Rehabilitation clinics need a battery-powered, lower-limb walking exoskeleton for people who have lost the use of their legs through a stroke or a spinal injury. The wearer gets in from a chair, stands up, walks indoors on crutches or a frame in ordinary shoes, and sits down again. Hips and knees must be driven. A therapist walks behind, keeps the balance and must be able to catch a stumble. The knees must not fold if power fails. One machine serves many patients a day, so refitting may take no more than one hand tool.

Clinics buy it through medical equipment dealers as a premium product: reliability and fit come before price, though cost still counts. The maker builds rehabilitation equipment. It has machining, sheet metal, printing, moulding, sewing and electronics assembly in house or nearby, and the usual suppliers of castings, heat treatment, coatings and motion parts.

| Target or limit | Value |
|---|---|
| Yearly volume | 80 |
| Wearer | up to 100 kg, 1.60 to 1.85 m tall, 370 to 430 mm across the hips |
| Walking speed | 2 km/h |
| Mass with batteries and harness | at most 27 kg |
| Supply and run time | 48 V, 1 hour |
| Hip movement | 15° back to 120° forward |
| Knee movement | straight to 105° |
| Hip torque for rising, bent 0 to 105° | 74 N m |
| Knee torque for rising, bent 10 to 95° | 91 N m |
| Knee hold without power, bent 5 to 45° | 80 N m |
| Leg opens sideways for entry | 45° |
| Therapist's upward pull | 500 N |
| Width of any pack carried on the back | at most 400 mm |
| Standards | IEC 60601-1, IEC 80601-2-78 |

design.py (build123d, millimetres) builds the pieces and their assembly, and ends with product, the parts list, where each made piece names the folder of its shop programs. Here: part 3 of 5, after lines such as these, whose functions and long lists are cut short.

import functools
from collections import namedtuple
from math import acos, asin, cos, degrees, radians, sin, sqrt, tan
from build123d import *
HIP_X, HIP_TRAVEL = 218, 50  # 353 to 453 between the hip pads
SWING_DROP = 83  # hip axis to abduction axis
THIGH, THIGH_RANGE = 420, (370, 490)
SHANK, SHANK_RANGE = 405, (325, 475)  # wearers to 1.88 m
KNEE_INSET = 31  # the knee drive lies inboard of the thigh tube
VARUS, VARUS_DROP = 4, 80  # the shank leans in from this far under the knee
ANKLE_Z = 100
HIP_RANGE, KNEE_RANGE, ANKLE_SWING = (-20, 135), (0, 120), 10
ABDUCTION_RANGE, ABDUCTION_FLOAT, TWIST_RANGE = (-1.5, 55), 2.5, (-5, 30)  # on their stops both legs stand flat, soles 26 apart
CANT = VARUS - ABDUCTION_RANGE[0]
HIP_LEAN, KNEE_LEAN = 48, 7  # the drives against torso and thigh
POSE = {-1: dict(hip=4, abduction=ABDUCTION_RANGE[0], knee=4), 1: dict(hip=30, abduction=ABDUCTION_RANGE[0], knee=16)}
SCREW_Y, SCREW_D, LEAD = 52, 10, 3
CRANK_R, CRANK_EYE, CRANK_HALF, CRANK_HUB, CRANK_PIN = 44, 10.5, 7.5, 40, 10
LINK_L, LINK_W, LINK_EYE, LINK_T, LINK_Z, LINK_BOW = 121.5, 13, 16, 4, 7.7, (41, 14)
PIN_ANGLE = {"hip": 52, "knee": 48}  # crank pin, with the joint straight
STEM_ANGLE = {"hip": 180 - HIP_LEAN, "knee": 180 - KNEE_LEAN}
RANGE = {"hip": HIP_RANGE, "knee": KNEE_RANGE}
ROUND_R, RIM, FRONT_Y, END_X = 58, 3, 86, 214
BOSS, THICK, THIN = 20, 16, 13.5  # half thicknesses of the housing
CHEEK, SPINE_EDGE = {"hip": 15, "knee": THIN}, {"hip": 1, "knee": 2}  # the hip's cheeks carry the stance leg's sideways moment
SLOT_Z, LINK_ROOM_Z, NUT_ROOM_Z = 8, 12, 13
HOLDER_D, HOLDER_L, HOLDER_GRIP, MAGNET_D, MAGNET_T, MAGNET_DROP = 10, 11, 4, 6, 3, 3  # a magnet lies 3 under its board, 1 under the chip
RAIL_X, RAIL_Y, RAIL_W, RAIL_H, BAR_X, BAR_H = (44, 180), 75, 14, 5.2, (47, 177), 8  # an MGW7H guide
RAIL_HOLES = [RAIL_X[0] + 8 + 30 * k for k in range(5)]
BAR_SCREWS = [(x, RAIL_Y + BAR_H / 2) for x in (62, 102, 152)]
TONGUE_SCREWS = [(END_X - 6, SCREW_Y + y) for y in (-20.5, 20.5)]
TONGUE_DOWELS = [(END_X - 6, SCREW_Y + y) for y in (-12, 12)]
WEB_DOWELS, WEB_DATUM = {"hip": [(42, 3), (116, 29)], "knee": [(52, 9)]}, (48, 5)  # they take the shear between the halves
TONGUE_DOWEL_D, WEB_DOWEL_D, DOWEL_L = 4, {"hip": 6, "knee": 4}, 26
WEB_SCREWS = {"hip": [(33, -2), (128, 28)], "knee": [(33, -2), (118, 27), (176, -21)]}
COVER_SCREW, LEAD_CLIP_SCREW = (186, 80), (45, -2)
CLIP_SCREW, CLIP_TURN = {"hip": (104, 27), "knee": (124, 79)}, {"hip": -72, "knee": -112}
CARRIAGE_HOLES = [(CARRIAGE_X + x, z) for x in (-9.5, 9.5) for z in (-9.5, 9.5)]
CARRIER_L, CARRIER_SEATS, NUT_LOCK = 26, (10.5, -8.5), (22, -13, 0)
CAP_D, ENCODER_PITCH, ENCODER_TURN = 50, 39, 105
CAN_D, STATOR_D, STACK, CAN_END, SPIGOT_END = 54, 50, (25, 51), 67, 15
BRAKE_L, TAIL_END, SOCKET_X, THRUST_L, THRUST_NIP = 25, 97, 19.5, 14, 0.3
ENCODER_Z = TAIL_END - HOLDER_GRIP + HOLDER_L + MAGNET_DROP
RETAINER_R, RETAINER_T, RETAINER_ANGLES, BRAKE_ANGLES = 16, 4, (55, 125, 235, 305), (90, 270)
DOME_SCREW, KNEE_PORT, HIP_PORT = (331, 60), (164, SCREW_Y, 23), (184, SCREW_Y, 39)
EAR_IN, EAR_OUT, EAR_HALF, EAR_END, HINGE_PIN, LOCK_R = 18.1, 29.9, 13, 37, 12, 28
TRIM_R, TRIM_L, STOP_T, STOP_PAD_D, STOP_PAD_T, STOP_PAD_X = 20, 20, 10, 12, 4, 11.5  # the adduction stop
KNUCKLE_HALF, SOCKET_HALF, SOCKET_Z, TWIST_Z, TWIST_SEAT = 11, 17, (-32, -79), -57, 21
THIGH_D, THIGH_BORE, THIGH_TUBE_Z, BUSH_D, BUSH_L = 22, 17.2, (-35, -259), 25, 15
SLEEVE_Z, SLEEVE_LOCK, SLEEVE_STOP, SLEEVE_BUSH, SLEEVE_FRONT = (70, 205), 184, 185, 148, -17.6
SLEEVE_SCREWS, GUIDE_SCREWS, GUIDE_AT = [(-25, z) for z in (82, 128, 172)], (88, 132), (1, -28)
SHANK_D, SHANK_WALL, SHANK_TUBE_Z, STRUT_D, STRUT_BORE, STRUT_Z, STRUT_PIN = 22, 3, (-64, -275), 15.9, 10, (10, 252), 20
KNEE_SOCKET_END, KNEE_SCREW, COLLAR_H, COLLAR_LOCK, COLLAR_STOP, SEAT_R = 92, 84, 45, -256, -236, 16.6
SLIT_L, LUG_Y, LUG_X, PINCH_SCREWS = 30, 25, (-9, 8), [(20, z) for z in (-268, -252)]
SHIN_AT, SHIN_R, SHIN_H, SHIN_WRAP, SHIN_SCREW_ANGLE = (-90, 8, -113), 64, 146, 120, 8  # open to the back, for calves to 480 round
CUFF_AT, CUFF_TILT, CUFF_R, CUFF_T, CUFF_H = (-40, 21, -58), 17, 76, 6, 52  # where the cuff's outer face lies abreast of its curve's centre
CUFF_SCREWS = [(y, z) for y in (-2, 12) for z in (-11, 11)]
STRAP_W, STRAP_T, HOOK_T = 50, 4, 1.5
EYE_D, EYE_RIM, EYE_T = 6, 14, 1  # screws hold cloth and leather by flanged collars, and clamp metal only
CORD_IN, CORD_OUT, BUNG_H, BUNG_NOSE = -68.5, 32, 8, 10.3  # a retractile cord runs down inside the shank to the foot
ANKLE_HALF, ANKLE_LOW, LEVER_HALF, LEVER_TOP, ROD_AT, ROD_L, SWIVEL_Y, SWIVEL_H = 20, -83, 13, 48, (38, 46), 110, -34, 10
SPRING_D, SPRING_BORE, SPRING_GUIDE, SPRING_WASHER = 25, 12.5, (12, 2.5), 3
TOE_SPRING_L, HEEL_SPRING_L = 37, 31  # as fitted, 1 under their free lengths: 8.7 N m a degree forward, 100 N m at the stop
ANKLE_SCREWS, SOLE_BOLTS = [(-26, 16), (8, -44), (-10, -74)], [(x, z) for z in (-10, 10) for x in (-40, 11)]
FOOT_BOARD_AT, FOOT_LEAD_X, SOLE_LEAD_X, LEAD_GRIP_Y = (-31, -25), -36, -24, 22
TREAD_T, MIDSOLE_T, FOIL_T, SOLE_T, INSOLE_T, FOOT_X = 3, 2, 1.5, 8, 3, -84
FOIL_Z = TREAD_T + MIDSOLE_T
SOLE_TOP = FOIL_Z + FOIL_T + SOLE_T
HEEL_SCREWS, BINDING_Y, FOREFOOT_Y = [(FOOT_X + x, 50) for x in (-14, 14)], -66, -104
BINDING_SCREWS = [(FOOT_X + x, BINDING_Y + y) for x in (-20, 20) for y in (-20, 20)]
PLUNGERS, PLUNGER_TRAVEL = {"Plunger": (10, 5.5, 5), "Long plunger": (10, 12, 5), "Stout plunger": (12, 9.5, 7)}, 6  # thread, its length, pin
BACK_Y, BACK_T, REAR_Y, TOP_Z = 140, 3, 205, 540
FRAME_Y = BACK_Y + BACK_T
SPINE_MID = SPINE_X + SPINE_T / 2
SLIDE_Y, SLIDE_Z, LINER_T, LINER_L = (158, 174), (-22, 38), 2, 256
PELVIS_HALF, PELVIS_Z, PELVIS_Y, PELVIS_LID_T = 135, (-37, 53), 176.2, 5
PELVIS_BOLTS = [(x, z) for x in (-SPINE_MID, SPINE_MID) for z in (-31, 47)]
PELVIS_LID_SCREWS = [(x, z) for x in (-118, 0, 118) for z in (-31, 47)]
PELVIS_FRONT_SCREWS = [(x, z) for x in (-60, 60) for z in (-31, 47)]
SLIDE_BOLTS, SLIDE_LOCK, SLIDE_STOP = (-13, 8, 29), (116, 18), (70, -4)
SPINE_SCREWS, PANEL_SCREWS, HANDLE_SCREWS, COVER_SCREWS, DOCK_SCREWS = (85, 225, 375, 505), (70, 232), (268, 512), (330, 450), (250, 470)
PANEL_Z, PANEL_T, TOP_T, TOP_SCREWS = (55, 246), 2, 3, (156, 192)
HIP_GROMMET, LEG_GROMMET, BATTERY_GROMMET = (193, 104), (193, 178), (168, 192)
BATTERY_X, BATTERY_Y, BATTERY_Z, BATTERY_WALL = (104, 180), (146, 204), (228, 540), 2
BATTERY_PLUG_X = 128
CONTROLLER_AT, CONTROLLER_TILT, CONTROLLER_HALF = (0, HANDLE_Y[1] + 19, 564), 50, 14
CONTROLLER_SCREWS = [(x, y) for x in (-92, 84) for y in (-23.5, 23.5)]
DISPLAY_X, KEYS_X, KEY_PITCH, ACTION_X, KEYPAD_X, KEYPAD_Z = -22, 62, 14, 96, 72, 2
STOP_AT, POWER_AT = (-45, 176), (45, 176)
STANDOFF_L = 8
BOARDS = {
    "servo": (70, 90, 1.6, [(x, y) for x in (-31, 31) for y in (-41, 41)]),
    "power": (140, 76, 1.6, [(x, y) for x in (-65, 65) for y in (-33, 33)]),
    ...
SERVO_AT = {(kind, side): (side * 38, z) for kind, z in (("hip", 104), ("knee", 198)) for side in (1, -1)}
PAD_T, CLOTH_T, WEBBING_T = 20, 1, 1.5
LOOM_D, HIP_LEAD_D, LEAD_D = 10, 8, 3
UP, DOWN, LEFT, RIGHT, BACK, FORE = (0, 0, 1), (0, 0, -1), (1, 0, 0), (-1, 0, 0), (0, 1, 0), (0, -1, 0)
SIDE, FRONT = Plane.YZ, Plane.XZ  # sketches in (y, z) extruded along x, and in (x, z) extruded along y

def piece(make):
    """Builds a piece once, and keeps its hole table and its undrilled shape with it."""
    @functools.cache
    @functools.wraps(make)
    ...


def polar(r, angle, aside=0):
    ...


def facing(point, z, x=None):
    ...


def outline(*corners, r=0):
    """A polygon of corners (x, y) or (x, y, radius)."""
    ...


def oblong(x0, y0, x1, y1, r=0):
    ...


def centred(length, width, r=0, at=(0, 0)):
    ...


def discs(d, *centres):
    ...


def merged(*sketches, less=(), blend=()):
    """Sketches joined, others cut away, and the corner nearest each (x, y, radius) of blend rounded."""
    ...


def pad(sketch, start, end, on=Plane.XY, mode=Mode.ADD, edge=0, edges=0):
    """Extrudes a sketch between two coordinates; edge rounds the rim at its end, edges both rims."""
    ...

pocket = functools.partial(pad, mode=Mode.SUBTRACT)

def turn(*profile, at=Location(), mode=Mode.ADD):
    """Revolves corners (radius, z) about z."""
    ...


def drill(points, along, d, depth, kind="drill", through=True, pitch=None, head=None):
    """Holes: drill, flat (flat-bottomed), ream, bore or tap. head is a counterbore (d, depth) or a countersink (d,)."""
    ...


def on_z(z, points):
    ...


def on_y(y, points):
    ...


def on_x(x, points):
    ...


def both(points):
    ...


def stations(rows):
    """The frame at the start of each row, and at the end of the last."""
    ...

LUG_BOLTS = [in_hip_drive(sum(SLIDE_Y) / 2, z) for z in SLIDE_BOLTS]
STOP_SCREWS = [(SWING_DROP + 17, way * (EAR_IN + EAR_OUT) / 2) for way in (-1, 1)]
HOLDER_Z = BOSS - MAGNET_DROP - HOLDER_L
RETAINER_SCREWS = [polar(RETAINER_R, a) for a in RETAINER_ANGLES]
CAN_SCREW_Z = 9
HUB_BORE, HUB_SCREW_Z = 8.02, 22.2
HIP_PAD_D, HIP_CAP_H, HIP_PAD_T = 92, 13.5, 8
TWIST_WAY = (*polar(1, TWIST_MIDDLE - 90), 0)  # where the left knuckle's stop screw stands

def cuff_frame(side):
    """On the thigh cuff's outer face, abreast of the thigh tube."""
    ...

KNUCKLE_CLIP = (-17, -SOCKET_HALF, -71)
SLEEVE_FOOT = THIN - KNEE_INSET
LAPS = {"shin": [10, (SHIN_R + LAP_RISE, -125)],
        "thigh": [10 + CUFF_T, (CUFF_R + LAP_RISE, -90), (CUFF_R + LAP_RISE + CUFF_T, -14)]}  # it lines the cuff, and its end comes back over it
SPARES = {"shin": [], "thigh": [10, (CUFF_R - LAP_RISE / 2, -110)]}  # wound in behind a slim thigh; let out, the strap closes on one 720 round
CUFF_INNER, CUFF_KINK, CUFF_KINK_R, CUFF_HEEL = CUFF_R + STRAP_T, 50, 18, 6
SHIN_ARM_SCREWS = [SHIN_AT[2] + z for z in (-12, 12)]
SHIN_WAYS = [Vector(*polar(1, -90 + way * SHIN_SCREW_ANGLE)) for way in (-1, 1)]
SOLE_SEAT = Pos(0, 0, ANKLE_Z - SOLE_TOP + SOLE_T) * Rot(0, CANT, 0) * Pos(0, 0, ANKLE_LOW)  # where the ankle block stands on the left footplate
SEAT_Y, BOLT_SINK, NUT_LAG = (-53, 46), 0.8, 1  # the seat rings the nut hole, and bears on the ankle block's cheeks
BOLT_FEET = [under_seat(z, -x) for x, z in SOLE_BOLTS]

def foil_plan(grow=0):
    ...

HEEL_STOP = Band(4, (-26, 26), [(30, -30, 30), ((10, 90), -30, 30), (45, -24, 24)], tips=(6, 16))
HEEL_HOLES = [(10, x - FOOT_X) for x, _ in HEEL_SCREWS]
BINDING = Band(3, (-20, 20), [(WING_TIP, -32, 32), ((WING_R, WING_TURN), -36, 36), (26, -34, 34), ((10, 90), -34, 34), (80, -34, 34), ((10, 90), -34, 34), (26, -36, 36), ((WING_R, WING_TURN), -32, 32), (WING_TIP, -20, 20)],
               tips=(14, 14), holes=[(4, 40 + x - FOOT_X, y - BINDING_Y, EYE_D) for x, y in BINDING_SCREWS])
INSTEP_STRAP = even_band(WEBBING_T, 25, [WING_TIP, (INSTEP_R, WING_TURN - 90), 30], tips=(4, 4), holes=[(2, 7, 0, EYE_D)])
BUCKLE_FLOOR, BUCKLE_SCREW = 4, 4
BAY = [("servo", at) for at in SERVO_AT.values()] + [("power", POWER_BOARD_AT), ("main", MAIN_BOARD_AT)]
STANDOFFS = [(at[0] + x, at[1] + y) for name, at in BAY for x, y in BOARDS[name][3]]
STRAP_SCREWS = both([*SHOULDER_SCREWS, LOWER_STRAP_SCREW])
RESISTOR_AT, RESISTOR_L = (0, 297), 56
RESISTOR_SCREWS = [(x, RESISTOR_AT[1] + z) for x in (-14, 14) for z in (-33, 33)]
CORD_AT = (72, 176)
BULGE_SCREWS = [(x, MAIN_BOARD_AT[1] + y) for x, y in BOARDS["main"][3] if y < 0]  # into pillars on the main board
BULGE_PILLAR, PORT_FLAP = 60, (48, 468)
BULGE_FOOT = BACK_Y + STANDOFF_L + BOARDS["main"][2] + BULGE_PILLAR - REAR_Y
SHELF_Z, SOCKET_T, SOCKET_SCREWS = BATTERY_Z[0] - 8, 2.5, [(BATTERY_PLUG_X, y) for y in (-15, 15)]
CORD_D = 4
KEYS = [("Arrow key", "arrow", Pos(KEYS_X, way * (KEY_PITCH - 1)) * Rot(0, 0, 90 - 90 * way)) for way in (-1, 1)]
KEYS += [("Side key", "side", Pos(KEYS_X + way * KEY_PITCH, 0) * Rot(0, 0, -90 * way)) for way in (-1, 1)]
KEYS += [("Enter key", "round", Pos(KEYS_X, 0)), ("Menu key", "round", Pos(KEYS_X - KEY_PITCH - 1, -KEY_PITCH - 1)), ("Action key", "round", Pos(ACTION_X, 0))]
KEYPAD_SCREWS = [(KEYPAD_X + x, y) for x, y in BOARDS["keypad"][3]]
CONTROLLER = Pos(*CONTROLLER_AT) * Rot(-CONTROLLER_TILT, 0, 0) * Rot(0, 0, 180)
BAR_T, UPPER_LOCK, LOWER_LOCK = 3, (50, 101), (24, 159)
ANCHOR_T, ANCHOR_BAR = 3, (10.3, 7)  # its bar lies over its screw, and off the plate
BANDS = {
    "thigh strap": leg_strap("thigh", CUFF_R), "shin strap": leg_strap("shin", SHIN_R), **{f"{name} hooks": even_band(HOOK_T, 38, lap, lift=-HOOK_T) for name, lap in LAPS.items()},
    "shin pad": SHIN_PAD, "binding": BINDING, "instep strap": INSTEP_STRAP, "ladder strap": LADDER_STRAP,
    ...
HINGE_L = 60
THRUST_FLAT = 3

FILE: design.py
@piece
def make_p_clip(d):
    """The screw's hole at the origin; the bundle runs along y."""
    x, z = clip_centre(d)
    with BuildPart() as clip:
        pad(merged(discs(d + 2.4, (x, z)), oblong(-5, 0, x, 2.4), less=[discs(d, (x, z))]), -5, 5, FRONT)
        drill([(0, 0, 2.4)], DOWN, 4.3, 2.4)
    return clip.part


def clip_centre(d):
    return d / 2 + 6.5, d / 2 + 1.2


@piece
def make_grommet(bore, hole, wall):
    with BuildPart() as grommet:
        r, h = hole / 2, wall / 2
        turn((bore / 2, -h - 2), (r - 0.5, -h - 2), (r + 0.7, -h), (r, -h), (r, h), (r + 2, h), (r + 2, h + 2, 1), (bore / 2, h + 2))
    return grommet.part


@piece
def make_panel_socket():
    with BuildPart() as inlet:
        turn((0, -SOCKET_DEPTH), (6, -SOCKET_DEPTH), (6, 0), (7.5, 0), (7.5, 2, 0.6), (4.5, 2), (4.5, -7), (0, -7))
    return inlet.part


@piece
def make_lead_plug():
    with BuildPart() as plug:
        turn((0, -7), (4.5, -7), (4.5, 2.5), (6, 2.5), (6, 24), (4.5, 26), (3.2, 36), (CORD_D / 2, 36), (CORD_D / 2, 16), (0, 16))
    return plug.part


CORD_START, COIL_R, COIL_PITCH, SOCKET_DEPTH = -108, 6, 6, 16
CORD_HANG = [(136, *CONTROLLER_AT[1:]), (166, 272, 536), (176, 262, 440), (170, 250, 336), (146, 240, 302), (124, 230, 340), (120, 224, 420)]
CORD_TAIL = [(120, 224, 434), (119, 222, 584), (*CORD_AT, 596), (*CORD_AT, 560)]


def biarc(start, out, end, into):
    """Two tangent arcs from one point and heading to another."""
    chord, spread = end - start, 2 * (1 - out.dot(into))
    lean = chord.dot(out + into)
    reach = (sqrt(lean ** 2 + spread * chord.dot(chord)) - lean) / spread
    middle = (start + end + (out - into) * reach) / 2
    first = Edge.make_tangent_arc(start, out, middle)
    return first, Edge.make_tangent_arc(middle, first % 1, end)


@piece
def make_coiled_lead():
    """In the torso's frame: from the hand controller, down in a loop, and over the top plate into its plug."""
    hang = Edge.make_spline([Vector(p) for p in CORD_HANG], tangents=[Vector(LEFT), Vector(UP)])
    halves = 2 * round(hang.length / COIL_PITCH)
    start, neck = ((CONTROLLER * Pos(x, 0, 0)).position for x in (CORD_START, -124))
    marks = [(neck, Vector(LEFT))]
    for k in range(halves + 1):
        ahead = hang % (k / halves)
        out = ahead.cross(Vector(BACK)).normalized() * (-1) ** k
        marks.append((hang @ (k / halves) + out * COIL_R, (ahead * COIL_PITCH + ahead.cross(out) * radians(360) * COIL_R).normalized()))
    marks += [(Vector(p), Vector(way).normalized()) for p, way in zip(CORD_TAIL, (UP, (-0.1, -0.1, 1), DOWN))]
    way = Wire([Edge.make_line(start, neck), *[arc for a, b in zip(marks, marks[1:]) for arc in biarc(*a, *b)], Edge.make_line(*CORD_TAIL[-2:])])
    with BuildPart() as lead:
        add(Solid.sweep(discs(CORD_D).face().moved(facing(start, LEFT)), way), clean=False)
    return lead.part


@piece
def make_sole_sensor():
    with BuildPart() as foil:
        pad(merged(foil_plan(), less=[discs(6, *BINDING_SCREWS, *HEEL_SCREWS)]), 0, FOIL_T)
    return foil.part


@piece
def make_cell_pack():
    """13 rows of two 18650 cells, their protection board, and the plug under it."""
    with BuildPart() as pack:
        pad(discs(18.4, *[(y, 291 + 19 * k) for y in (-9.5, 9.5) for k in range(13)]), BATTERY_X[0] + 1, BATTERY_X[0] + 66, SIDE)
        pad(oblong(-18, 246, 18, 528), BATTERY_X[0], BATTERY_X[0] + 1, SIDE)
        pad(oblong(-18, 246, 18, 278), BATTERY_X[0], BATTERY_PLUG_X + 8, SIDE)
        pad(centred(10, 22, 0, (BATTERY_PLUG_X, 0)), BATTERY_Z[0] + BATTERY_WALL + 0.2, 246)
    return pack.part


@piece
def make_battery_socket():
    with BuildPart() as inlet:
        pad(centred(10, 22, 0, (BATTERY_PLUG_X, 0)), SHELF_Z, BATTERY_Z[0] + BATTERY_WALL + 0.2)
        pad(merged(centred(12, 38, 3, (BATTERY_PLUG_X, 0)), less=[discs(3.2, *SOCKET_SCREWS)]), SHELF_Z - SOCKET_T, SHELF_Z)
    return inlet.part


@piece
def make_block(length, width, height):
    with BuildPart() as block:
        pad(centred(length, width), 0, height)
    return block.part


@piece
def make_brake_resistor():
    with BuildPart() as resistor:
        pad(centred(40, 76, 0, RESISTOR_AT), 0, 2)
        pad(centred(40, RESISTOR_L, 0, RESISTOR_AT), 0, 15, edge=2)
        drill(on_z(2, RESISTOR_SCREWS), DOWN, 3.3, 2)
    return resistor.part


@piece
def make_panel_switch(collar):
    with BuildPart() as body:
        turn((0, -28), (7.5, -28), (7.5, -10), (8, -10), (8, 0), (10, 0), (10, collar, 0.8), (4, collar), (4, -6), (0, -6))
    return body.part


@piece
def make_stop_head():
    with BuildPart() as head:
        turn((0, -1), (3.95, -1), (3.95, 9), (9, 9), (9, 14), (15, 16), (15, 25, 5), (0, 27))
    return head.part


@piece
def make_buckle():
    """A closed side-release buckle for 25 mm webbing."""
    with BuildPart() as buckle:
        pad(merged(centred(49, 31, 3), less=[discs(14, (-2, 19), (-2, -19))]), 0, 8, edge=1.5)
        pocket(merged(*[centred(3.5, 26, 0, (x, 0)) for x in (-19.5, 13, 19.5)]), 0, 8)
    return buckle.part


def adjuster(width, height):
    """A window with the bar that the webbing turns about, and the bar that nips its tail."""
    half, tail = width / 2 + 0.5, BAR_T + 2 * WEBBING_T
    pocket(oblong(-5, -half, 20, half), 0, height)
    pad(oblong(0.05 - BAR_T / 2, WEBBING_T + 0.05, 4, WEBBING_T + BAR_T - 0.05, 1.4), -half, half, FRONT)
    pad(oblong(9, tail, 14, height, 0.6), -half, half, FRONT)


@piece
def make_ladder_lock():
    with BuildPart() as lock:
        pad(oblong(-22, -16, 16, 16, 2), 0, 8, edge=1)
        pocket(merged(*[centred(4, 26, 0, (x, 0)) for x in (-17, -10)]), 0, 8)
        adjuster(25, 8)
    return lock.part


@piece
def make_belt_buckle():
    """A closed side-release buckle for 50 mm webbing; its socket half is sewn on."""
    with BuildPart() as buckle:
        pad(merged(oblong(-58, -30, 16, 30, 4), less=[discs(22, (-32, 36), (-32, -36))]), 0, 11, edge=2)
        pocket(oblong(-45, -27.5, -14, 27.5), 2, 9)
        for y in (-26, 0, 26):  # the plug's prongs and its guide
            pad(oblong(-41, y - 2, -12, y + 2, 1), 2.5, 8.5)
        pocket(centred(4, STRAP_W + 1, 0, (-51, 0)), 0, 11)
        pocket(centred(0.8, 62, 0, (-13, 0)), 10, 11)
        adjuster(STRAP_W, 11)
    return buckle.part


@piece
def make_strap_anchor():
    (x, z), half = ANCHOR_BAR, 13
    with BuildPart() as anchor:
        pad(outline((-7, -7, 4), (x - 5, -half - 2), (x + 4, -half - 2), (x + 4, half + 2), (x - 5, half + 2), (-7, 7, 4)), 0, ANCHOR_T)
        for way in (-1, 1):
            pad(outline((x - 4, 0), (x + 4, 0), (x + 4, z + 4, 3.5), (x - 4, z + 4, 3.5)), way * half, way * (half + 2), FRONT)
        pad(discs(BAR_T - 0.1, ANCHOR_BAR), -half, half, FRONT)
        drill([(0, 0, ANCHOR_T)], DOWN, 4.3, ANCHOR_T)
    return anchor.part


@piece
def make_ratchet_buckle():
    with BuildPart() as buckle:
        pad(outline((-14, 0), (14, 0), (20, 11, 1.5), (4, 14, 8), (-14, 11, 4)), -14, 14, FRONT)
        pocket(merged(oblong(-16, BUCKLE_FLOOR, 2, 15), oblong(0, BUCKLE_FLOOR, 22, BUCKLE_FLOOR + 2.4)), -10, 10, FRONT)
        pad(discs(5, (-8, BUCKLE_FLOOR + 4.5)), -10, 10, FRONT)  # pawl
        drill([(BUCKLE_SCREW, 0, 0)], UP, 4, BUCKLE_FLOOR, "tap")
    return buckle.part


@piece
def make_d_ring():
    with BuildPart() as ring:
        shape = lambda g: outline((-g, -19 - g, 2 + g), (22 + g, -19 - g, 18 + g), (22 + g, 19 + g, 18 + g), (-g, 19 + g, 2 + g))
        pad(merged(shape(4), less=[shape(0)]), 0, 4, edges=1.8)
    return ring.part


# ---- Where each copy lies, what it moves with, and the order of assembly
PLACES, BODIES = {}, {"torso": []}
JOINS, JOINTS, STOPS, LOOPS, COUPLES, DRIVES, SPRINGS = [], [], [], [], [], [], []
SCREW_NAMES = {"ISO4762": "Cap screw M", "ISO7380": "Button screw M", "ISO10642": "Countersunk screw M", "ISO4026": "Set screw M", "TAPPING": "Tapping screw "}
CAP, BUTTON, SUNK, GRUB, TAPPING = SCREW_NAMES


def point(frame, *at):
    return [round(v, 9) for v in (frame * Pos(*at or (0, 0, 0))).position]


def heading(frame, way):
    return [round(v, 12) for v in (frame * Pos(Vector(way).normalized())).position - frame.position]


class Bench:
    """A sub-assembly. Places and ways are given in its frame."""

    def __init__(self, name, frame, body, steps=None):
        self.name, self.frame, self.body, self.steps = name, frame, body, [] if steps is None else steps

    def at(self, frame, body=None):
        return Bench(self.name, frame, body or self.body, self.steps)

    def copy(self, name, place=Location(), body=None):
        PLACES.setdefault(name, []).append(self.frame * place)
        BODIES.setdefault(body or self.body, []).append(f"{name}-{len(PLACES[name])}")
        return f"{name}-{len(PLACES[name])}"

    def step(self, copies, way=UP, travel=40, **more):
        moves = {"from": heading(self.frame, way), "travel": travel} if any("put" in s for s in self.steps) and not {"in_place", "path"} & set(more) else {}
        self.steps.append({"put": list(copies), **moves, **more})

    def put(self, name, *places, way=UP, travel=40, body=None, join=(), **more):
        """Copies of one piece, in one step. join: how they are joined, and to which copies."""
        copies = [self.copy(name, place, body) for place in places or [Location()]]
        self.step(copies, way, travel, **more)
        JOINS.extend([copy, other, join[0]] for copy in copies for other in join[1:])
        return copies[0] if len(copies) == 1 else copies

    def screws(self, standard, d, length, seats, way=UP):
        return self.put(f"{SCREW_NAMES[standard]}{d}x{length}", *[facing(p, way) for p in seats], way=way, travel=length + 30)

    def anchor(self, grip, length, seats, way=UP):
        """M4 screws in flanged collars, which stand on the metal at seats."""
        self.put(f"Strap collar {grip}", *[facing(p, way) for p in seats], way=way)
        self.screws(BUTTON, 4, length, [Vector(p) + Vector(way) * (grip + EYE_T) for p in seats], way)

    def fit(self, other, way=UP, travel=60, **more):
        self.steps.append({"group": other.name, "steps": other.steps})
        self.step(["@" + other.name], way, travel, **more)

    def bearing(self, name, place, way, seat, turning):
        rings = self.copy(f"{name} outer ring", place), self.copy(f"{name} inner ring", place, turning)
        self.step(rings, way, 70)
        JOINS.append([rings[0], seat, "press"])
        return rings[1]

    def plunger(self, name, seat, way, size="Plunger"):
        """An index plunger on a slide of its own; gives its pin."""
        body, pin = self.copy(f"{size} body", facing(seat, way)), self.copy(f"{size} pin", facing(seat, way), name)
        self.step([body, pin], way)
        joint(name, "slide", self.body, name, self.frame * Pos(*seat), way, (0, PLUNGER_TRAVEL), holds_by=[body, pin])
        return pin

    def magnet(self, place, *join):
        """An encoder's magnet in its holder."""
        on = self.at(self.frame * place)
        on.put("Encoder magnet", Pos(0, 0, HOLDER_L - MAGNET_T), join=("glue", on.put("Magnet holder", join=join)))

    def strap(self, name, place, backing):
        """A leg strap, whose turn round the limb starts at place, and its hook tape."""
        frames = stations(BANDS[f"{name} strap"].rows)
        start = place * frames[len(SPARES[name])].inverse()
        strap = self.put(f"{name.title()} strap", start, join=("glue", backing), in_place="wound")
        self.put(f"{name.title()} hook tape", start * frames[-2 - len(LAPS[name])], join=("sew", strap), in_place="wound")

    def grommet(self, name, at, side, rail):
        """A grommet in a spine rail; gives the hold that it makes for a harness."""
        place = facing((side * SPINE_MID, *at), (side, 0, 0))
        grommet = self.put(name, place, way=(side, 0, 0), travel=20, join=("snap", rail))
        return {"by": grommet, "at": point(self.frame * place), "along": [side, 0, 0]}

    def clip(self, name, d, place, screw):
        """A P-clip and its screw; gives the hold that it makes for a harness."""
        on = self.at(self.frame * place)
        clip = on.put(name, travel=15)
        on.screws(BUTTON, *screw, [(0, 0, 2.4)])
        return {"by": clip, "at": point(on.frame, clip_centre(d)[0], 0, clip_centre(d)[1]), "along": heading(on.frame, BACK)}


def joint(name, kind, on, moves, frame, axis, limits=None, posed=0, **more):
    JOINTS.append({"name": name, "type": kind, "on": on, "moves": moves, "at": point(frame), "axis": heading(frame, axis), **({"range": [v - posed for v in limits]} if limits else {}), **more})


def raised(side, angle=45):
    """The leg is set with its foot off the floor: hip and knee bent alike."""
    return {f"{HAND[side]} {kind}": angle - POSE[side][kind] for kind in RANGE}


def end_stops(name, limits, posed, *between):
    STOPS.extend({"joint": name, "at": v - posed, "between": list(between)} for v in limits)


def leg_frames(side, torso):
    pose, f = POSE[side], {}
    hip = torso * Pos(side * HIP_X, 0, 0)
    f["hip"] = hip * Rot(-HIP_LEAN, 0, 0) * facing((0, 0, 0), RIGHT, UP)
    f["thigh"] = hip * Rot(-pose["hip"], 0, 0) * Pos(0, 0, -SWING_DROP) * Rot(0, -side * pose["abduction"], 0)
    f["sleeve"] = f["thigh"] * Pos(0, 0, SWING_DROP - THIGH)
    knee = f["sleeve"] * Pos(-side * KNEE_INSET, 0, 0)
    f["knee"] = knee * Rot(KNEE_LEAN, 0, 0) * facing((0, 0, 0), LEFT, UP)
    f["shank"] = knee * Rot(pose["knee"], 0, 0) * Pos(0, 0, -VARUS_DROP) * Rot(0, side * VARUS, 0) * Pos(0, 0, VARUS_DROP)
    f["strut"] = f["shank"] * Pos(0, 0, -SHANK)
    f["ankle"] = f["strut"] * facing((0, 0, 0), RIGHT, FORE)
    f["foot"] = f["strut"] * Rot(0, -side * CANT, 0) * Pos(0, 0, -ANKLE_Z)
    return f


TORSO = Pos(0, 0, -leg_frames(-1, Location())["foot"].position.Z)
FRAMES = {side: leg_frames(side, TORSO) for side in POSE}
HAND = {1: "left", -1: "right"}
MOTOR_RATED, MOTOR_PEAK, SCREW_EFFICIENCY = 0.65, 1.6, 0.9  # N m; the peak is the driver's limit of 17 A


def nut_travel(pin_angle):
    """Where the link puts the nut carrier."""
    x, y = polar(CRANK_R, pin_angle)
    return x + sqrt(LINK_L ** 2 - (SCREW_Y - y) ** 2)

def spindle(name, kind, side, frame, fixed, nut_z):
    """Ball screw, motor, brake and encoder on their bearing block."""
    rotor, named = f"{name} rotor", {}
    unit = Bench(f"{name} spindle", frame, fixed)
    block = unit.put("Bearing block")
    thrust = unit.bearing("Thrust pair", Pos(0, 0, SPIGOT_END - THRUST_L), UP, block, rotor)
    unit.put("Bearing retainer", Pos(0, 0, SPIGOT_END))
    unit.screws(SUNK, 3, 10, on_z(SPIGOT_END + RETAINER_T, RETAINER_SCREWS))
    named["screw"], named["nut"] = unit.copy("Ball screw", body=rotor), unit.copy("Ball nut", Pos(0, 0, nut_z), f"{name} nut")
    unit.step([named["screw"], named["nut"]], DOWN, 120)
    turning = unit.at(frame, rotor)
    hub = turning.put("Rotor hub", travel=90)
    turning.screws(GRUB, 3, 10, [(13.5, 0, HUB_SCREW_Z)], LEFT)
    turning.put("Lock nut M8", Pos(0, 0, STACK[1]), travel=55)
    named["rotor"] = turning.put("Motor rotor", Pos(0, 0, STACK[0]), travel=80, join=("glue", hub))
    stator = Bench(f"{name} stator", frame, fixed)
    named["can"] = stator.put("Motor can")
    tail = stator.bearing("Tail bearing", Pos(0, 0, 60), DOWN, named["can"], rotor)
    named["stator"], named["windings"] = stator.copy("Motor stator", Pos(0, 0, STACK[0])), stator.copy("Motor windings", Rot(0, 0, 90 - 90 * side))
    stator.step([named["stator"], named["windings"]], DOWN, 60)
    unit.fit(stator, UP, 105)
    JOINS.extend([[named["stator"], named["can"], "glue"], [thrust, named["screw"], "press"], [tail, named["screw"], "press"]])  # the inner rings are push fits, and the lock nut clamps the thrust pair
    for way in (-1, 1):
        unit.screws(BUTTON, 3, 8, [(0, way * CAN_D / 2, CAN_SCREW_Z)], (0, way, 0))
    foot, holes, brake = CAN_END + BRAKE_L, BOARDS["encoder"][3], "Hip brake" if kind == "hip" else "Brake"
    named["brake"] = unit.copy(f"{brake} body", Pos(0, 0, CAN_END) * Rot(0, 0, 90 - 90 * side))  # a hip's hand lever points outward
    unit.step([named["brake"], turning.copy(f"{brake} disc", Pos(0, 0, CAN_END))])
    unit.screws(CAP, 3, 30, on_z(foot, [polar(ENCODER_PITCH / 2, a) for a in BRAKE_ANGLES]))
    turning.magnet(Pos(0, 0, TAIL_END - HOLDER_GRIP), "glue", named["screw"])
    unit.put(f"Pillar M3x{ENCODER_Z - foot}", *[Pos(*p) for p in on_z(foot, holes)])
    named["motor encoder"] = unit.put("Encoder board", Pos(0, 0, ENCODER_Z) * Rot(0, 0, 180))
    unit.screws(BUTTON, 3, 6, on_z(ENCODER_Z + 1, holes))
    return unit, named


def drive(kind, side, fixed, moving):
    """One of the four drives: spindle, guide, links and crank between two housing halves."""
    name, frame, flexed = f"{HAND[side]} {kind}", FRAMES[side][kind], POSE[side][kind]
    pin, nut_x = polar(CRANK_R, PIN_ANGLE[kind] + flexed), nut_travel(PIN_ANGLE[kind] + flexed)
    motor, nut = frame * facing((END_X, SCREW_Y, 0), LEFT, UP), frame * Pos(nut_x, SCREW_Y, 0)
    link = frame * Pos(*pin) * Rot(0, 0, degrees(asin((SCREW_Y - pin[1]) / LINK_L)))
    works, named = spindle(name, kind, side, motor, fixed, nut_x + CARRIER_L - END_X)
    works = works.at(frame)

    guide = Bench(f"{name} guide", frame, fixed)
    guide.put("Rail bar")
    guide.put("Guide rail", way=FORE)
    guide.screws(CAP, 3, 8, [(x, RAIL_Y - 2, 0) for x in RAIL_HOLES], FORE)
    sliding = guide.at(nut, f"{name} nut")
    sliding.put("Guide carriage", way=LEFT, travel=110)
    sliding.put("Nut carrier", way=FORE)
    sliding.screws(BUTTON, 3, 6, on_y(CARRIER_SEATS[0], CARRIAGE_HOLES[:2]), FORE)
    sliding.screws(CAP, 3, 25, on_y(CARRIER_SEATS[1], CARRIAGE_HOLES[2:]), FORE)
    works.fit(guide, RIGHT, 140)
    works.at(nut, f"{name} nut").screws(GRUB, 3, 4, [NUT_LOCK], FORE)

    crank = Bench(f"{name} crank", frame, moving)
    named["crank"] = crank.put("Hip crank" if kind == "hip" else f"Knee crank {HAND[side]}", Rot(0, 0, STEM_ANGLE[kind] + flexed))
    shaft = crank.put("Joint shaft", facing((0, 0, 0), (0, 0, side)), way=(0, 0, side), join=("press", named["crank"]))
    crank.magnet(facing((0, 0, side * HOLDER_Z), (0, 0, side)), "glue", shaft)
    crank.put("Crank bearing", Pos(*pin, -CRANK_HALF), join=("press", named["crank"]))
    for way in (-1, 1):
        crank.put("Thrust shim", facing((0, 0, way * CRANK_HALF), (0, 0, way)), way=(0, 0, way))
    links = {way: Bench(f"{name} link {way + 2}", link, f"{name} link") for way in (-1, 1)}
    plates = []
    for way, bench in links.items():
        z = way * (LINK_Z + LINK_T / 2) - LINK_T / 2
        plates.append(bench.put("Link", Pos(0, 0, z)))
        bench.put("Link bush", Pos(LINK_L, 0, z), join=("press", plates[-1]))
    links[-1].put("Crank pin", Pos(0, 0, -11), join=("press", *plates))
    works.fit(links[-1], DOWN)
    works.fit(crank)
    works.fit(links[1])

    unit, lid = Bench(f"{name} drive", frame, fixed), Bench(f"{name} lid", frame, fixed)
    for way, bench, half in ((-1, unit, "base"), (1, lid, "lid")):
        named[way] = bench.put(f"{kind.title()} housing {half}")
        bench.put("Joint bearing", facing((0, 0, way * SLOT_Z), (0, 0, way)), way=(0, 0, -way), join=("press", named[way]))
    for d, points in ((TONGUE_DOWEL_D, TONGUE_DOWELS), (WEB_DOWEL_D[kind], WEB_DOWELS[kind])):
        unit.put(f"Dowel {d}x{DOWEL_L}", *[Pos(*p) for p in on_z(-DOWEL_L / 2, points)], join=("press", named[-1]))
    unit.fit(works)
    unit.fit(lid)
    unit.screws(CAP, 4, 25, on_z(THICK - 4.3, BAR_SCREWS + TONGUE_SCREWS))
    unit.screws(CAP, 4, 20, on_z(CHEEK[kind] - 4.3, WEB_SCREWS[kind]))
    boss = lambda way: frame * facing((0, 0, way * BOSS), (0, 0, way), (*polar(way, ENCODER_TURN), 0))
    plain = unit.at(boss(-side))
    plain.put("Pivot cap")
    plain.screws(BUTTON, 3, 6, on_z(1.5, BOARDS["encoder"][3]))
    named["joint encoder"] = unit.at(boss(side)).put("Encoder board")
    unit.put(f"{'Release' if kind == 'hip' else 'Plain'} motor cover {HAND[side]}", way=(0, 0, -side), travel=32)
    unit.screws(BUTTON, 3, 8, on_z(-side * (THICK + 3), [COVER_SCREW]), (0, 0, -side))
    named.update(frame=frame, motor=motor, boss=boss(side), body=fixed)

    stroke = sorted(nut_travel(PIN_ANGLE[kind] + a) for a in RANGE[kind])
    joint(name, "hinge", fixed, moving, frame, UP, RANGE[kind], flexed)
    joint(f"{name} link", "hinge", moving, f"{name} link", link, UP)
    joint(f"{name} nut", "slide", fixed, f"{name} nut", nut, LEFT)
    joint(f"{name} rotor", "hinge", fixed, f"{name} rotor", motor, UP)
    LOOPS.append({"between": [f"{name} link", f"{name} nut"], "at": point(nut), "axis": heading(frame, UP)})
    COUPLES.append({"follows": f"{name} rotor", "drive": f"{name} nut", "ratio": -360 / LEAD, "between": [named["screw"], named["nut"]], "unit": True})
    ratio = (stroke[1] - stroke[0]) / LEAD * 360 / (RANGE[kind][1] - RANGE[kind][0]) * SCREW_EFFICIENCY  # mean over the range
    DRIVES.append({"joint": name, "by": [named["stator"], named["rotor"]], "rated": int(MOTOR_RATED * ratio), "peak": int(MOTOR_PEAK * ratio), "speed": 190, "brake": True})
    return unit, named


def close_drive(bench, kind, side, named):
    """Once the drive is wired: the half of the motor cover that the loom enters, and the cap over the joint's encoder."""
    unit, sensed = bench.at(named["frame"], named["body"]), bench.at(named["boss"], named["body"])
    slid = {"path": [[v * run for v in heading(unit.frame, way)] for way, run in (((0, 0, side), 14), (LEFT, 190))]} if kind == "hip" else {}
    named["port"] = unit.put(f"{kind.title()} motor cover {HAND[side]}", way=(0, 0, side), travel=32, **slid)
    unit.screws(BUTTON, 3, 8, on_z(side * (THICK + 3), [COVER_SCREW]), (0, 0, side))
    unit.screws(TAPPING, 2.9, 9.5, on_z(-side * 3, [DOME_SCREW]), (0, 0, -side))
    named["cap"] = sensed.put(f"{kind.title()} cap")
    sensed.screws(BUTTON, 3, 8, on_z(4, BOARDS["encoder"][3]))


def shank_strut(side, named):
    """The ankle's lever with its springs, and the telescoping shank with the cord inside it."""
    f, hand, out, inward = FRAMES[side], HAND[side], (side, 0, 0), (-side, 0, 0)
    shank_body, upper, rod_body, swivel_body = (f"{hand} {part}" for part in ("shank", "strut", "spring rod", "swivel"))
    lever = Bench(f"{hand} ankle lever", f["ankle"], upper)
    arm = named["lever"] = lever.put("Ankle lever")
    lever.put("Pivot bush", Pos(0, 0, -10), join=("press", arm))
    strut = lever.at(f["strut"]).put("Shank strut", Rot(0, 0, 90 - 90 * side), travel=60, join=("press", arm))
    lever.put("Dowel 5x26", Pos(0, STRUT_PIN, -LEVER_HALF), join=("press", arm))
    lever.put("Lead bush", facing((0, CORD_OUT, side * STRUT_BORE / 2), (0, 0, side)), way=(0, 0, side), join=("press", arm))
    down = lambda y: facing((ROD_AT[0], y, 0), FORE)
    rod = Bench(f"{hand} spring pack", f["ankle"], rod_body)
    rod.put("Rod end", Pos(*ROD_AT))
    rod.put("Spring rod", facing((ROD_AT[0], ROD_AT[1] - 19, 0), BACK), way=FORE)
    top, bottom = SWIVEL_Y + SWIVEL_H / 2 + TOE_SPRING_L, SWIVEL_Y - SWIVEL_H / 2 - HEEL_SPRING_L
    rod.put("Thin nut M6", down(top + SPRING_WASHER + 3), way=FORE, travel=ROD_L)  # sets the ankle's resting angle
    rod.put("Spring washer", down(top + SPRING_WASHER), way=FORE, travel=ROD_L)
    rod.put("Spring guide", down(top), way=FORE, travel=ROD_L)
    coils = [rod.put("Toe spring", down(top), way=FORE, travel=ROD_L)]
    rod.put("Spring swivel", Pos(ROD_AT[0], SWIVEL_Y), way=FORE, travel=70, body=swivel_body)
    coils.append(rod.put("Heel spring", down(bottom + HEEL_SPRING_L), way=FORE, travel=60))
    rod.put("Spring washer", down(bottom), way=FORE)
    rod.put("Lock nut M6", down(bottom - SPRING_WASHER), way=FORE)
    for coil, seat, way in zip(coils, (top, bottom), (1, -1)):
        SPRINGS.append({"copy": coil, "from": [rod_body, point(f["ankle"] * down(seat))], "to": [swivel_body, point(f["ankle"] * down(SWIVEL_Y + way * SWIVEL_H / 2))]})
    lever.fit(rod, LEFT)
    lever.put("Dowel 6x26", Pos(*ROD_AT, -LEVER_HALF), join=("press", arm))
    joint(rod_body, "hinge", upper, rod_body, f["ankle"] * Pos(*ROD_AT), UP)
    for way in (-1, 1):  # the rod slides through both mouths of the swivel's bore
        LOOPS.append({"between": [rod_body, swivel_body], "type": "slot", "at": point(f["ankle"], ROD_AT[0], SWIVEL_Y + way * SWIVEL_H / 2, 0), "axis": heading(f["ankle"], UP), "along": heading(f["ankle"], BACK)})

    outer = Bench(f"{hand} shank tube", f["shank"], shank_body)
    tube = named["shank tube"] = outer.put(f"Shank tube {hand}")
    outer.put(f"Shank collar {hand}", way=DOWN, travel=60, join=("clamp", tube))
    shank = lever.at(f["shank"], shank_body)
    shank.fit(outer, UP, 140)
    shank.screws(CAP, 5, 16, on_x(side * LUG_X[1], PINCH_SCREWS), out)
    stop = shank.screws(BUTTON, 4, 10, [(-side * SEAT_R, 0, COLLAR_STOP)], inward)
    pin = shank.plunger(f"{hand} shank lock", (-side * SEAT_R, 0, COLLAR_LOCK), inward)
    joint(f"{hand} shank length", "slide", shank_body, upper, f["shank"] * Pos(0, 0, COLLAR_STOP), DOWN, SHANK_RANGE, SHANK, after={f"{hand} shank lock": PLUNGER_TRAVEL, **raised(side)}, holds_by=[pin, strut])
    end_stops(f"{hand} shank length", SHANK_RANGE, SHANK, stop, strut)
    inside, low, high = lever.at(f["strut"]), CORD_OUT + BUNG_H / 2, SHANK + CORD_IN - BUNG_H / 2
    named["lower bung"], named["upper bung"] = inside.copy("Lower cord bung", Pos(0, 0, low - BUNG_H)), inside.copy("Upper cord bung", Pos(0, 0, high), shank_body)
    cord = inside.copy("Shank cord", Pos(0, 0, low))
    inside.step([named["lower bung"], cord, named["upper bung"]], UP, 330)
    JOINS.extend([[named["lower bung"], strut, "press"], [named["upper bung"], tube, "press"]])
    SPRINGS.append({"copy": cord, "from": [upper, point(f["strut"], 0, 0, low)], "to": [shank_body, point(f["strut"], 0, 0, high)]})
    return lever


def foot(side, named):
    """Sole, footplate, binding and ankle, with the shank on it."""
    f, hand = FRAMES[side], HAND[side]
    body = f"{hand} foot"
    ankle = Bench(f"{hand} ankle", f["ankle"], body)
    named["ankle"] = ankle.put("Ankle block base")
    seats = [(FOOT_BOARD_AT[0] + x, FOOT_BOARD_AT[1] + y) for x, y in BOARDS["foot"][3]]
    ankle.put("Board spacer", *[Pos(*p) for p in on_z(-7, seats)])
    named["foot board"] = ankle.put("Foot board", Pos(*FOOT_BOARD_AT, -4))
    ankle.screws(BUTTON, 3, 10, on_z(-2.4, seats))
    ankle.put("Dowel 10x40", Pos(0, 0, -ANKLE_HALF), join=("press", named["ankle"]))
    named["lead grip"] = ankle.put("Lead grip", facing((FOOT_LEAD_X, LEAD_GRIP_Y - 4, 0), BACK), join=("glue", named["ankle"]))
    ankle.fit(shank_strut(side, named))

    sole = Bench(f"{hand} foot", f["foot"], body)
    layer = lambda z, t: Pos(0, 0, z) if side > 0 else Pos(0, 0, z + t) * Rot(0, 180, 0)
    named["footplate"] = sole.put(f"Footplate {hand}", Pos(0, 0, SOLE_TOP - SOLE_T))
    named["sole sensor"] = sole.put("Sole sensor", layer(FOIL_Z, FOIL_T), way=DOWN, join=("glue", named["footplate"]))
    rim = sole.put("Sole rim", layer(FOIL_Z, FOIL_T), way=DOWN, join=("glue", named["footplate"]))
    sole.put("Tread", layer(0, TREAD_T), way=DOWN, join=("glue", sole.put("Midsole", layer(TREAD_T, MIDSOLE_T), way=DOWN, join=("glue", rim, named["sole sensor"]))))
    bolted = sole.at(f["ankle"])
    heads = [(x, ANKLE_LOW + (SOLE_SEAT.inverse() * Pos(p)).position.Z + BOLT_SINK, -side * z) for (x, z), p in zip(SOLE_BOLTS, BOLT_FEET)]
    bolted.fit(ankle, BACK)
    bolted.screws(SUNK, 6, 25, [p for p in heads if p[2] < 0], FORE)
    bolted.put("Ankle block lid")
    bolted.screws(CAP, 4, 25, on_z(ANKLE_HALF - 4.3, ANKLE_SCREWS))
    bolted.screws(SUNK, 6, 25, [p for p in heads if p[2] > 0], FORE)
    sole.put("Insole", layer(SOLE_TOP - INSOLE_T, INSOLE_T), join=("glue", named["footplate"]))
    sole.put("Heel stop", facing((side * FOOT_X, HEEL_SCREWS[0][1] - HEEL_HOLES[0][0], SOLE_TOP), UP, BACK))
    sole.screws(SUNK, 3, 10, [(side * x, y, SOLE_TOP + HEEL_STOP.t) for x, y in HEEL_SCREWS])
    middle, saddle = Pos(side * FOOT_X, BINDING_Y, SOLE_TOP), Pos(-40, 0, 0) * stations(BINDING.rows)[4].inverse()
    wing = lambda way: middle * Rot(0, 0, 90 - 90 * way) * saddle * stations(BINDING.rows)[8] * Rot(180, 0, 0)
    binding = sole.put("Shoe binding", middle * saddle)
    sole.anchor(BINDING.t, 10, [(side * x, y, SOLE_TOP) for x, y in BINDING_SCREWS])
    crown = stations(INSTEP_STRAP.rows)[2] * Pos(*INSTEP_STRAP.holes[0][1:3])
    strap = Bench(f"{hand} instep strap", sole.frame * wing(side) * crown, body)
    strap.put("Instep strap", crown.inverse(), join=("sew", binding))
    strap.put("Ratchet buckle", Rot(0, 0, 180) * Pos(-BUCKLE_SCREW, 0, INSTEP_STRAP.t))
    strap.anchor(WEBBING_T, 6, [(0, 0, WEBBING_T)], DOWN)
    sole.fit(strap)
    sole.put("Ladder strap", wing(-side), join=("sew", binding), in_place="threaded")

    swing = (-ANKLE_SWING, ANKLE_SWING)
    joint(f"{hand} ankle", "hinge", f"{hand} strut", body, f["ankle"], UP, swing, after={f"{hand} abduction": 0, **raised(side)}, holds_by="load")  # the wearer bends it; its springs bring it back
    joint(f"{hand} swivel", "hinge", body, f"{hand} swivel", f["ankle"] * Pos(ROD_AT[0], SWIVEL_Y), UP)
    end_stops(f"{hand} ankle", swing, 0, named["lever"], named["ankle"])
    return sole


def leg(side):
    """All that hangs on the abduction pin."""
    f, hand, out, inward = FRAMES[side], HAND[side], (side, 0, 0), (-side, 0, 0)
    knuckle_body, tube_body, thigh_body, shank_body = (f"{hand} {part}" for part in ("knuckle", "thigh tube", "thigh", "shank"))
    unit, named = drive("knee", side, thigh_body, shank_body)
    named["clip"] = unit.clip("Loom clip", LOOM_D, facing((*CLIP_SCREW["knee"], side * THICK), (0, 0, side), polar(1, CLIP_TURN["knee"])), (4, 8))
    named["lead clip"] = unit.clip("Lead clip", LEAD_D, facing((*LEAD_CLIP_SCREW, side * THIN), (0, 0, side), polar(1, -50)), (4, 8))
    sleeve = unit.at(f["sleeve"])
    named["sleeve"] = sleeve.put(f"Thigh sleeve {hand}", way=out)
    sleeve.screws(SUNK, 5, 16, on_x(side * (SLEEVE_FOOT + 6), SLEEVE_SCREWS), out)
    for z in (SLEEVE_BUSH, SLEEVE_Z[1] - BUSH_L):
        sleeve.put("Slide bush", Pos(0, 0, z), travel=70, join=("press", named["sleeve"]))

    shank = foot(side, named).at(f["shank"], shank_body)
    shank.put("Shin arm", Pos(0, 0, SHIN_AT[2]) * Rot(0, 90 - 90 * side, 0), travel=90, join=("glue", named["shank tube"]))
    shank.screws(BUTTON, 5, 8, [(side * SEAT_R, 0, z) for z in SHIN_ARM_SCREWS], out)
    shin = Pos(side * SHIN_AT[0], *SHIN_AT[1:])
    round_shin = lambda r, z=0, wrap=SHIN_WRAP: shin * facing((0, 0, z), inward, FORE) * Rot(0, 90 - wrap / 2, 0) * Pos(-10, 0, r)
    shell = shank.put("Shin shell", round_shin(SHIN_R - 2), way=BACK, travel=90)
    for way in SHIN_WAYS:
        shank.screws(BUTTON, 4, 10, [shin.position + way * (SHIN_R - 2.12)], -way)
    shank.put("Shin pad", round_shin(SHIN_R - 10), way=BACK, travel=90, join=("glue", shell))
    for z in (-40, 40):
        shank.strap("shin", round_shin(SHIN_R, z, 180), shell)
    socketed = unit.at(f["shank"], shank_body)
    socketed.fit(shank, DOWN)
    JOINS.append([named["shank tube"], named["crank"], "glue"])
    for way in (-1, 1):
        socketed.screws(BUTTON, 5, 8, [(0, way * SEAT_R, -KNEE_SCREW)], (0, way, 0))

    top = Bench(f"{hand} thigh top", f["thigh"], knuckle_body)
    named["knuckle"] = top.put(f"Knuckle {hand}")
    for way in (-1, 1):
        top.put("Hinge bush", facing((0, way * SOCKET_HALF, 0), (0, way, 0)), way=(0, way, 0), join=("press", named["knuckle"]))
    named["pad"] = top.put("Stop pad", facing((side * (STOP_PAD_T - STOP_PAD_X), 0, -TRIM_R), inward), way=inward, travel=15, join=("glue", named["knuckle"]))
    for z in (THIGH_TUBE_Z[0] - BUSH_L, SOCKET_Z[1]):
        top.put("Slide bush", Pos(0, 0, z), way=DOWN, join=("press", named["knuckle"]))
    tube = top.put("Thigh tube", way=DOWN, body=tube_body)
    top.put("Tube plug", Pos(0, 0, THIGH_TUBE_Z[1]), way=DOWN, body=tube_body, join=("press", tube))
    way = Vector(side * TWIST_WAY[0], TWIST_WAY[1])
    stop = top.screws(GRUB, 5, 10, [way * 17.4 + Vector(0, 0, TWIST_Z)], way)
    pin = top.plunger(f"{hand} rotation lock", (0, TWIST_SEAT, TWIST_Z), BACK, "Stout plunger")
    joint(f"{hand} thigh rotation", "hinge", knuckle_body, tube_body, f["thigh"] * Pos(0, 0, TWIST_Z), (0, 0, side), TWIST_RANGE, after={f"{hand} rotation lock": PLUNGER_TRAVEL, **raised(side, 88)}, holds_by=[pin, tube])
    end_stops(f"{hand} thigh rotation", TWIST_RANGE, 0, stop, tube)
    named["thigh clip"] = top.clip("Loom clip", LOOM_D, facing((side * KNUCKLE_CLIP[0], *KNUCKLE_CLIP[1:]), FORE, (side, 0, 0.2)), (4, 8))
    cuffed = top.at(f["thigh"] * cuff_frame(side))
    cuff = cuffed.put("Thigh cuff", facing((-side * CUFF_T, CUFF_AT[1] + CUFF_HEEL, 0), out, FORE), way=inward)
    cuffed.screws(SUNK, 5, 16, on_x(-side * CUFF_T, CUFF_SCREWS), inward)
    cuffed.strap("thigh", facing((-side * (CUFF_T + CUFF_INNER + CUFF_R), CUFF_AT[1] + 10, 0), inward, FORE), cuff)
    sleeve.fit(top, UP, 140)
    stop = sleeve.screws(BUTTON, 5, 8, [(0, SLEEVE_FRONT, SLEEVE_STOP)], FORE)
    pin = sleeve.plunger(f"{hand} thigh lock", (0, SOCKET_HALF + 0.4, SLEEVE_LOCK), BACK)
    joint(f"{hand} thigh length", "slide", tube_body, thigh_body, f["sleeve"] * Pos(0, 0, SLEEVE_LOCK), DOWN, THIGH_RANGE, THIGH, after={f"{hand} thigh lock": PLUNGER_TRAVEL, **raised(side)}, holds_by=[pin, tube])
    end_stops(f"{hand} thigh length", THIGH_RANGE, THIGH, stop, tube)
    return unit, named


def hip(torso, rail, side):
    """Slides a hip into the pelvis and hangs its leg on it."""
    hand, out = HAND[side], (side, 0, 0)
    fixed, moving = f"{hand} hip housing", f"{hand} hip crank"
    unit, named = drive("hip", side, fixed, moving)
    named["clip"] = unit.clip("Loom clip", LOOM_D, facing((*CLIP_SCREW["hip"], side * CHEEK["hip"]), (0, 0, side), polar(1, CLIP_TURN["hip"])), (4, 10))
    crank = named["frame"] * Rot(0, 0, STEM_ANGLE["hip"] + POSE[side]["hip"])
    stopped = unit.at(crank, moving)
    stopped.put("Adduction stop", facing((0, 0, side * EAR_HALF), (0, 0, side), LEFT), way=(0, 0, side))
    stopped.screws(SUNK, 6, 25, on_z(side * (EAR_HALF + STOP_T), STOP_SCREWS), (0, 0, side))
    lean, trimmed = radians(-ABDUCTION_RANGE[0]), stopped.at(crank * facing((SWING_DROP + TRIM_R, 0, 0), (0, 0, side), BACK))
    trim_screw = trimmed.put("Thrust screw", Pos(0, 0, TRIM_L + STOP_PAD_X / cos(lean) + (TRIM_R + THRUST_FLAT) * tan(lean)))
    trimmed.put("Thin nut M10", Pos(0, 0, EAR_HALF + STOP_T))
    slide = unit.at(TORSO).put(f"Hip slide {hand}", way=(-side, 0, 0))
    unit.screws(CAP, 8, 45, on_z(-side * THICK, LUG_BOLTS), (0, 0, -side))
    torso.fit(unit, out, 150)
    stop = torso.screws(BUTTON, 5, 12, [(side * SLIDE_STOP[0], PELVIS_Y + PELVIS_LID_T, SLIDE_STOP[1])], BACK)
    pin = torso.plunger(f"{hand} width lock", (side * SLIDE_LOCK[0], PELVIS_Y + PELVIS_LID_T, SLIDE_LOCK[1]), BACK)
    joint(f"{hand} hip width", "slide", "torso", fixed, TORSO * Pos(side * 90, sum(SLIDE_Y) / 2, sum(SLIDE_Z) / 2), out, (0, HIP_TRAVEL), after={f"{hand} width lock": PLUNGER_TRAVEL}, holds_by=[pin, slide])
    end_stops(f"{hand} hip width", (0, HIP_TRAVEL), 0, stop, slide)

    limb, below = leg(side)
    hung = torso.at(crank, moving)
    hung.fit(limb, (0, 0, -side), 60, path=[[v * 45 for v in heading(crank, LEFT)], [v * 260 for v in heading(crank, (0, 0, -side))]])
    hung.put("Hinge screw", facing((SWING_DROP, -EAR_OUT, 0), FORE), way=FORE, travel=80)
    hung.put("Lock nut M10", facing((SWING_DROP, HINGE_L - EAR_OUT, 0), BACK), way=BACK, travel=18)
    pin = hung.plunger(f"{hand} abduction lock", (SWING_DROP + LOCK_R, -EAR_OUT, 0), FORE, "Long plunger")
    joint(f"{hand} abduction", "hinge", moving, f"{hand} knuckle", FRAMES[side]["thigh"], (0, -side, 0), ABDUCTION_RANGE, POSE[side]["abduction"], after={f"{hand} abduction lock": PLUNGER_TRAVEL, **raised(side, 88)}, holds_by=[pin, below["knuckle"]])
    end_stops(f"{hand} abduction", ABDUCTION_RANGE[:1], POSE[side]["abduction"], trim_screw, below["pad"])
    named["last"] = pin
    for key, name, at in ((named, "Hip grommet", HIP_GROMMET), (below, "Loom grommet", LEG_GROMMET)):  # split, and closed round the laid looms
        hold = torso.grommet(name, at, side, rail)
        key["grommet"] = {**hold, "after": hold["by"]}
    sleeve = torso.at(FRAMES[side]["sleeve"], below["body"])
    sleeve.put(f"Loom guide {hand}", way=out)
    sleeve.screws(BUTTON, 4, 6, [(side * 18, 0, z) for z in GUIDE_SCREWS], out)
    close_drive(torso, "knee", side, below)
    close_drive(torso, "hip", side, named)
    padded = torso.at(named["boss"] * Pos(0, 0, HIP_CAP_H), fixed)
    padded.put("Hip pad cover", join=("glue", padded.put("Hip pad foam", join=("glue", named["cap"]))))
    return named, below


def behind(y, x=0, z=0):
    """A frame that looks out from the wearer's back."""
    return facing((x, y, z), BACK, RIGHT)


def backpack():
    """The torso frame with its boards."""
    torso, named = Bench("torso", TORSO, "torso"), {}
    named["plate"] = torso.put("Back plate", behind(BACK_Y))
    torso.put("Standoff", *[behind(BACK_Y, *p) for p in STANDOFFS], way=FORE, join=("press", named["plate"]))
    torso.put("Clinch nut", *[behind(FRAME_Y, *p) for p in STRAP_SCREWS], way=BACK, join=("press", named["plate"]))
    named["block"] = torso.put("Pelvis block", way=BACK)
    torso.screws(SUNK, 4, 12, on_y(BACK_Y, PELVIS_FRONT_SCREWS), FORE)
    torso.put("Slide liner", *[facing((0, sum(SLIDE_Y) / 2, z - way * (LINER_T + 0.1)), (0, 0, way), LEFT) for z, way in zip(SLIDE_Z, (1, -1))], way=BACK)
    named["lid"] = torso.put("Pelvis lid", behind(PELVIS_Y), way=BACK)
    torso.screws(BUTTON, 4, 12, on_y(PELVIS_Y + PELVIS_LID_T, PELVIS_LID_SCREWS), BACK)
    rails = dict(zip((-1, 1), torso.put("Spine rail", *[Pos(side * SPINE_MID, 0, 0) for side in (-1, 1)], way=BACK, travel=70)))
    torso.screws(CAP, 5, 40, on_y(REAR_Y, PELVIS_BOLTS), BACK)
    torso.screws(BUTTON, 4, 12, on_y(BACK_Y, both([(SPINE_MID, z) for z in SPINE_SCREWS])), FORE)
    for side, rail in rails.items():
        named["rail", side] = rail
        named["grommet", side] = torso.grommet("Lead grommet", BATTERY_GROMMET, side, rail)
    for key, (name, at) in zip([*SERVO_AT, "power", "main"], BAY):
        bay = torso.at(TORSO * behind(BACK_Y + STANDOFF_L, *at))
        named[key] = bay.put(f"{name.title()} board", travel=70)
        bay.screws(BUTTON, 3, 6, on_z(BOARDS[name][2], [p for p in BOARDS[name][3] if name != "main" or p[1] > 0]))
    torso.put(f"Pillar M3x{BULGE_PILLAR}", *[behind(REAR_Y + BULGE_FOOT - BULGE_PILLAR, *p) for p in BULGE_SCREWS], way=BACK)
    sunk = torso.at(TORSO * behind(FRAME_Y))
    named["resistor"] = sunk.put("Brake resistor", travel=70)
    sunk.screws(BUTTON, 3, 5, on_z(2, RESISTOR_SCREWS))
    top = Bench("top plate", TORSO * Pos(0, 0, TOP_Z + TOP_T), "torso")
    named["top"] = top.put("Top plate", Pos(0, 0, -TOP_T))
    for name, at, head, travel in (("Stop button", STOP_AT, 0, 4), ("Power button", POWER_AT, -3, 2)):
        named[name] = top.copy(f"{name} body", Pos(*at))
        top.step([named[name], top.copy(f"{name} head", Pos(*at, head), name.lower())])
        top.put("Panel nut", Pos(*at, -TOP_T - 3), way=DOWN)
        joint(name.lower(), "slide", "torso", name.lower(), top.frame * Pos(*at), DOWN, (0, travel), holds_by=[named[name], f"{name} head-1"])
    named["inlet"] = top.put("Controller socket", Pos(*CORD_AT))
    top.put("Socket nut", Pos(*CORD_AT, -TOP_T - 3), way=DOWN)
    torso.fit(top, BACK, 80)
    torso.screws(BUTTON, 4, 10, on_z(TOP_Z + TOP_T, both([(SPINE_MID, y) for y in TOP_SCREWS])))
    return torso, named


def controller(named):
    unit = Bench("hand controller", TORSO * CONTROLLER, "torso")
    named["controller"] = unit.put("Controller face")
    for name, _, place in KEYS:
        unit.put(name, place, way=DOWN)
    named["display"] = unit.put("Display", Pos(DISPLAY_X, 0, CONTROLLER_HALF - 10), way=DOWN, join=("glue", named["controller"]))
    keypad = Bench("keypad", unit.frame, "torso")
    named["keypad"] = keypad.put("Keypad board", Pos(KEYPAD_X, 0, KEYPAD_Z))
    keypad.put("Key switch", *[Pos(0, 0, KEYPAD_Z + BOARDS["keypad"][2]) * place for *_, place in KEYS], join=("solder", named["keypad"]))
    unit.fit(keypad, DOWN)
    unit.screws(TAPPING, 2.9, 9.5, on_z(KEYPAD_Z, KEYPAD_SCREWS), DOWN)
    named["cord"] = unit.at(TORSO).put("Coiled lead", in_place="threaded")
    named["controller back"] = unit.put("Controller back", way=DOWN)
    unit.screws(TAPPING, 2.9, 9.5, on_z(-2.5, CONTROLLER_SCREWS), DOWN)
    return unit
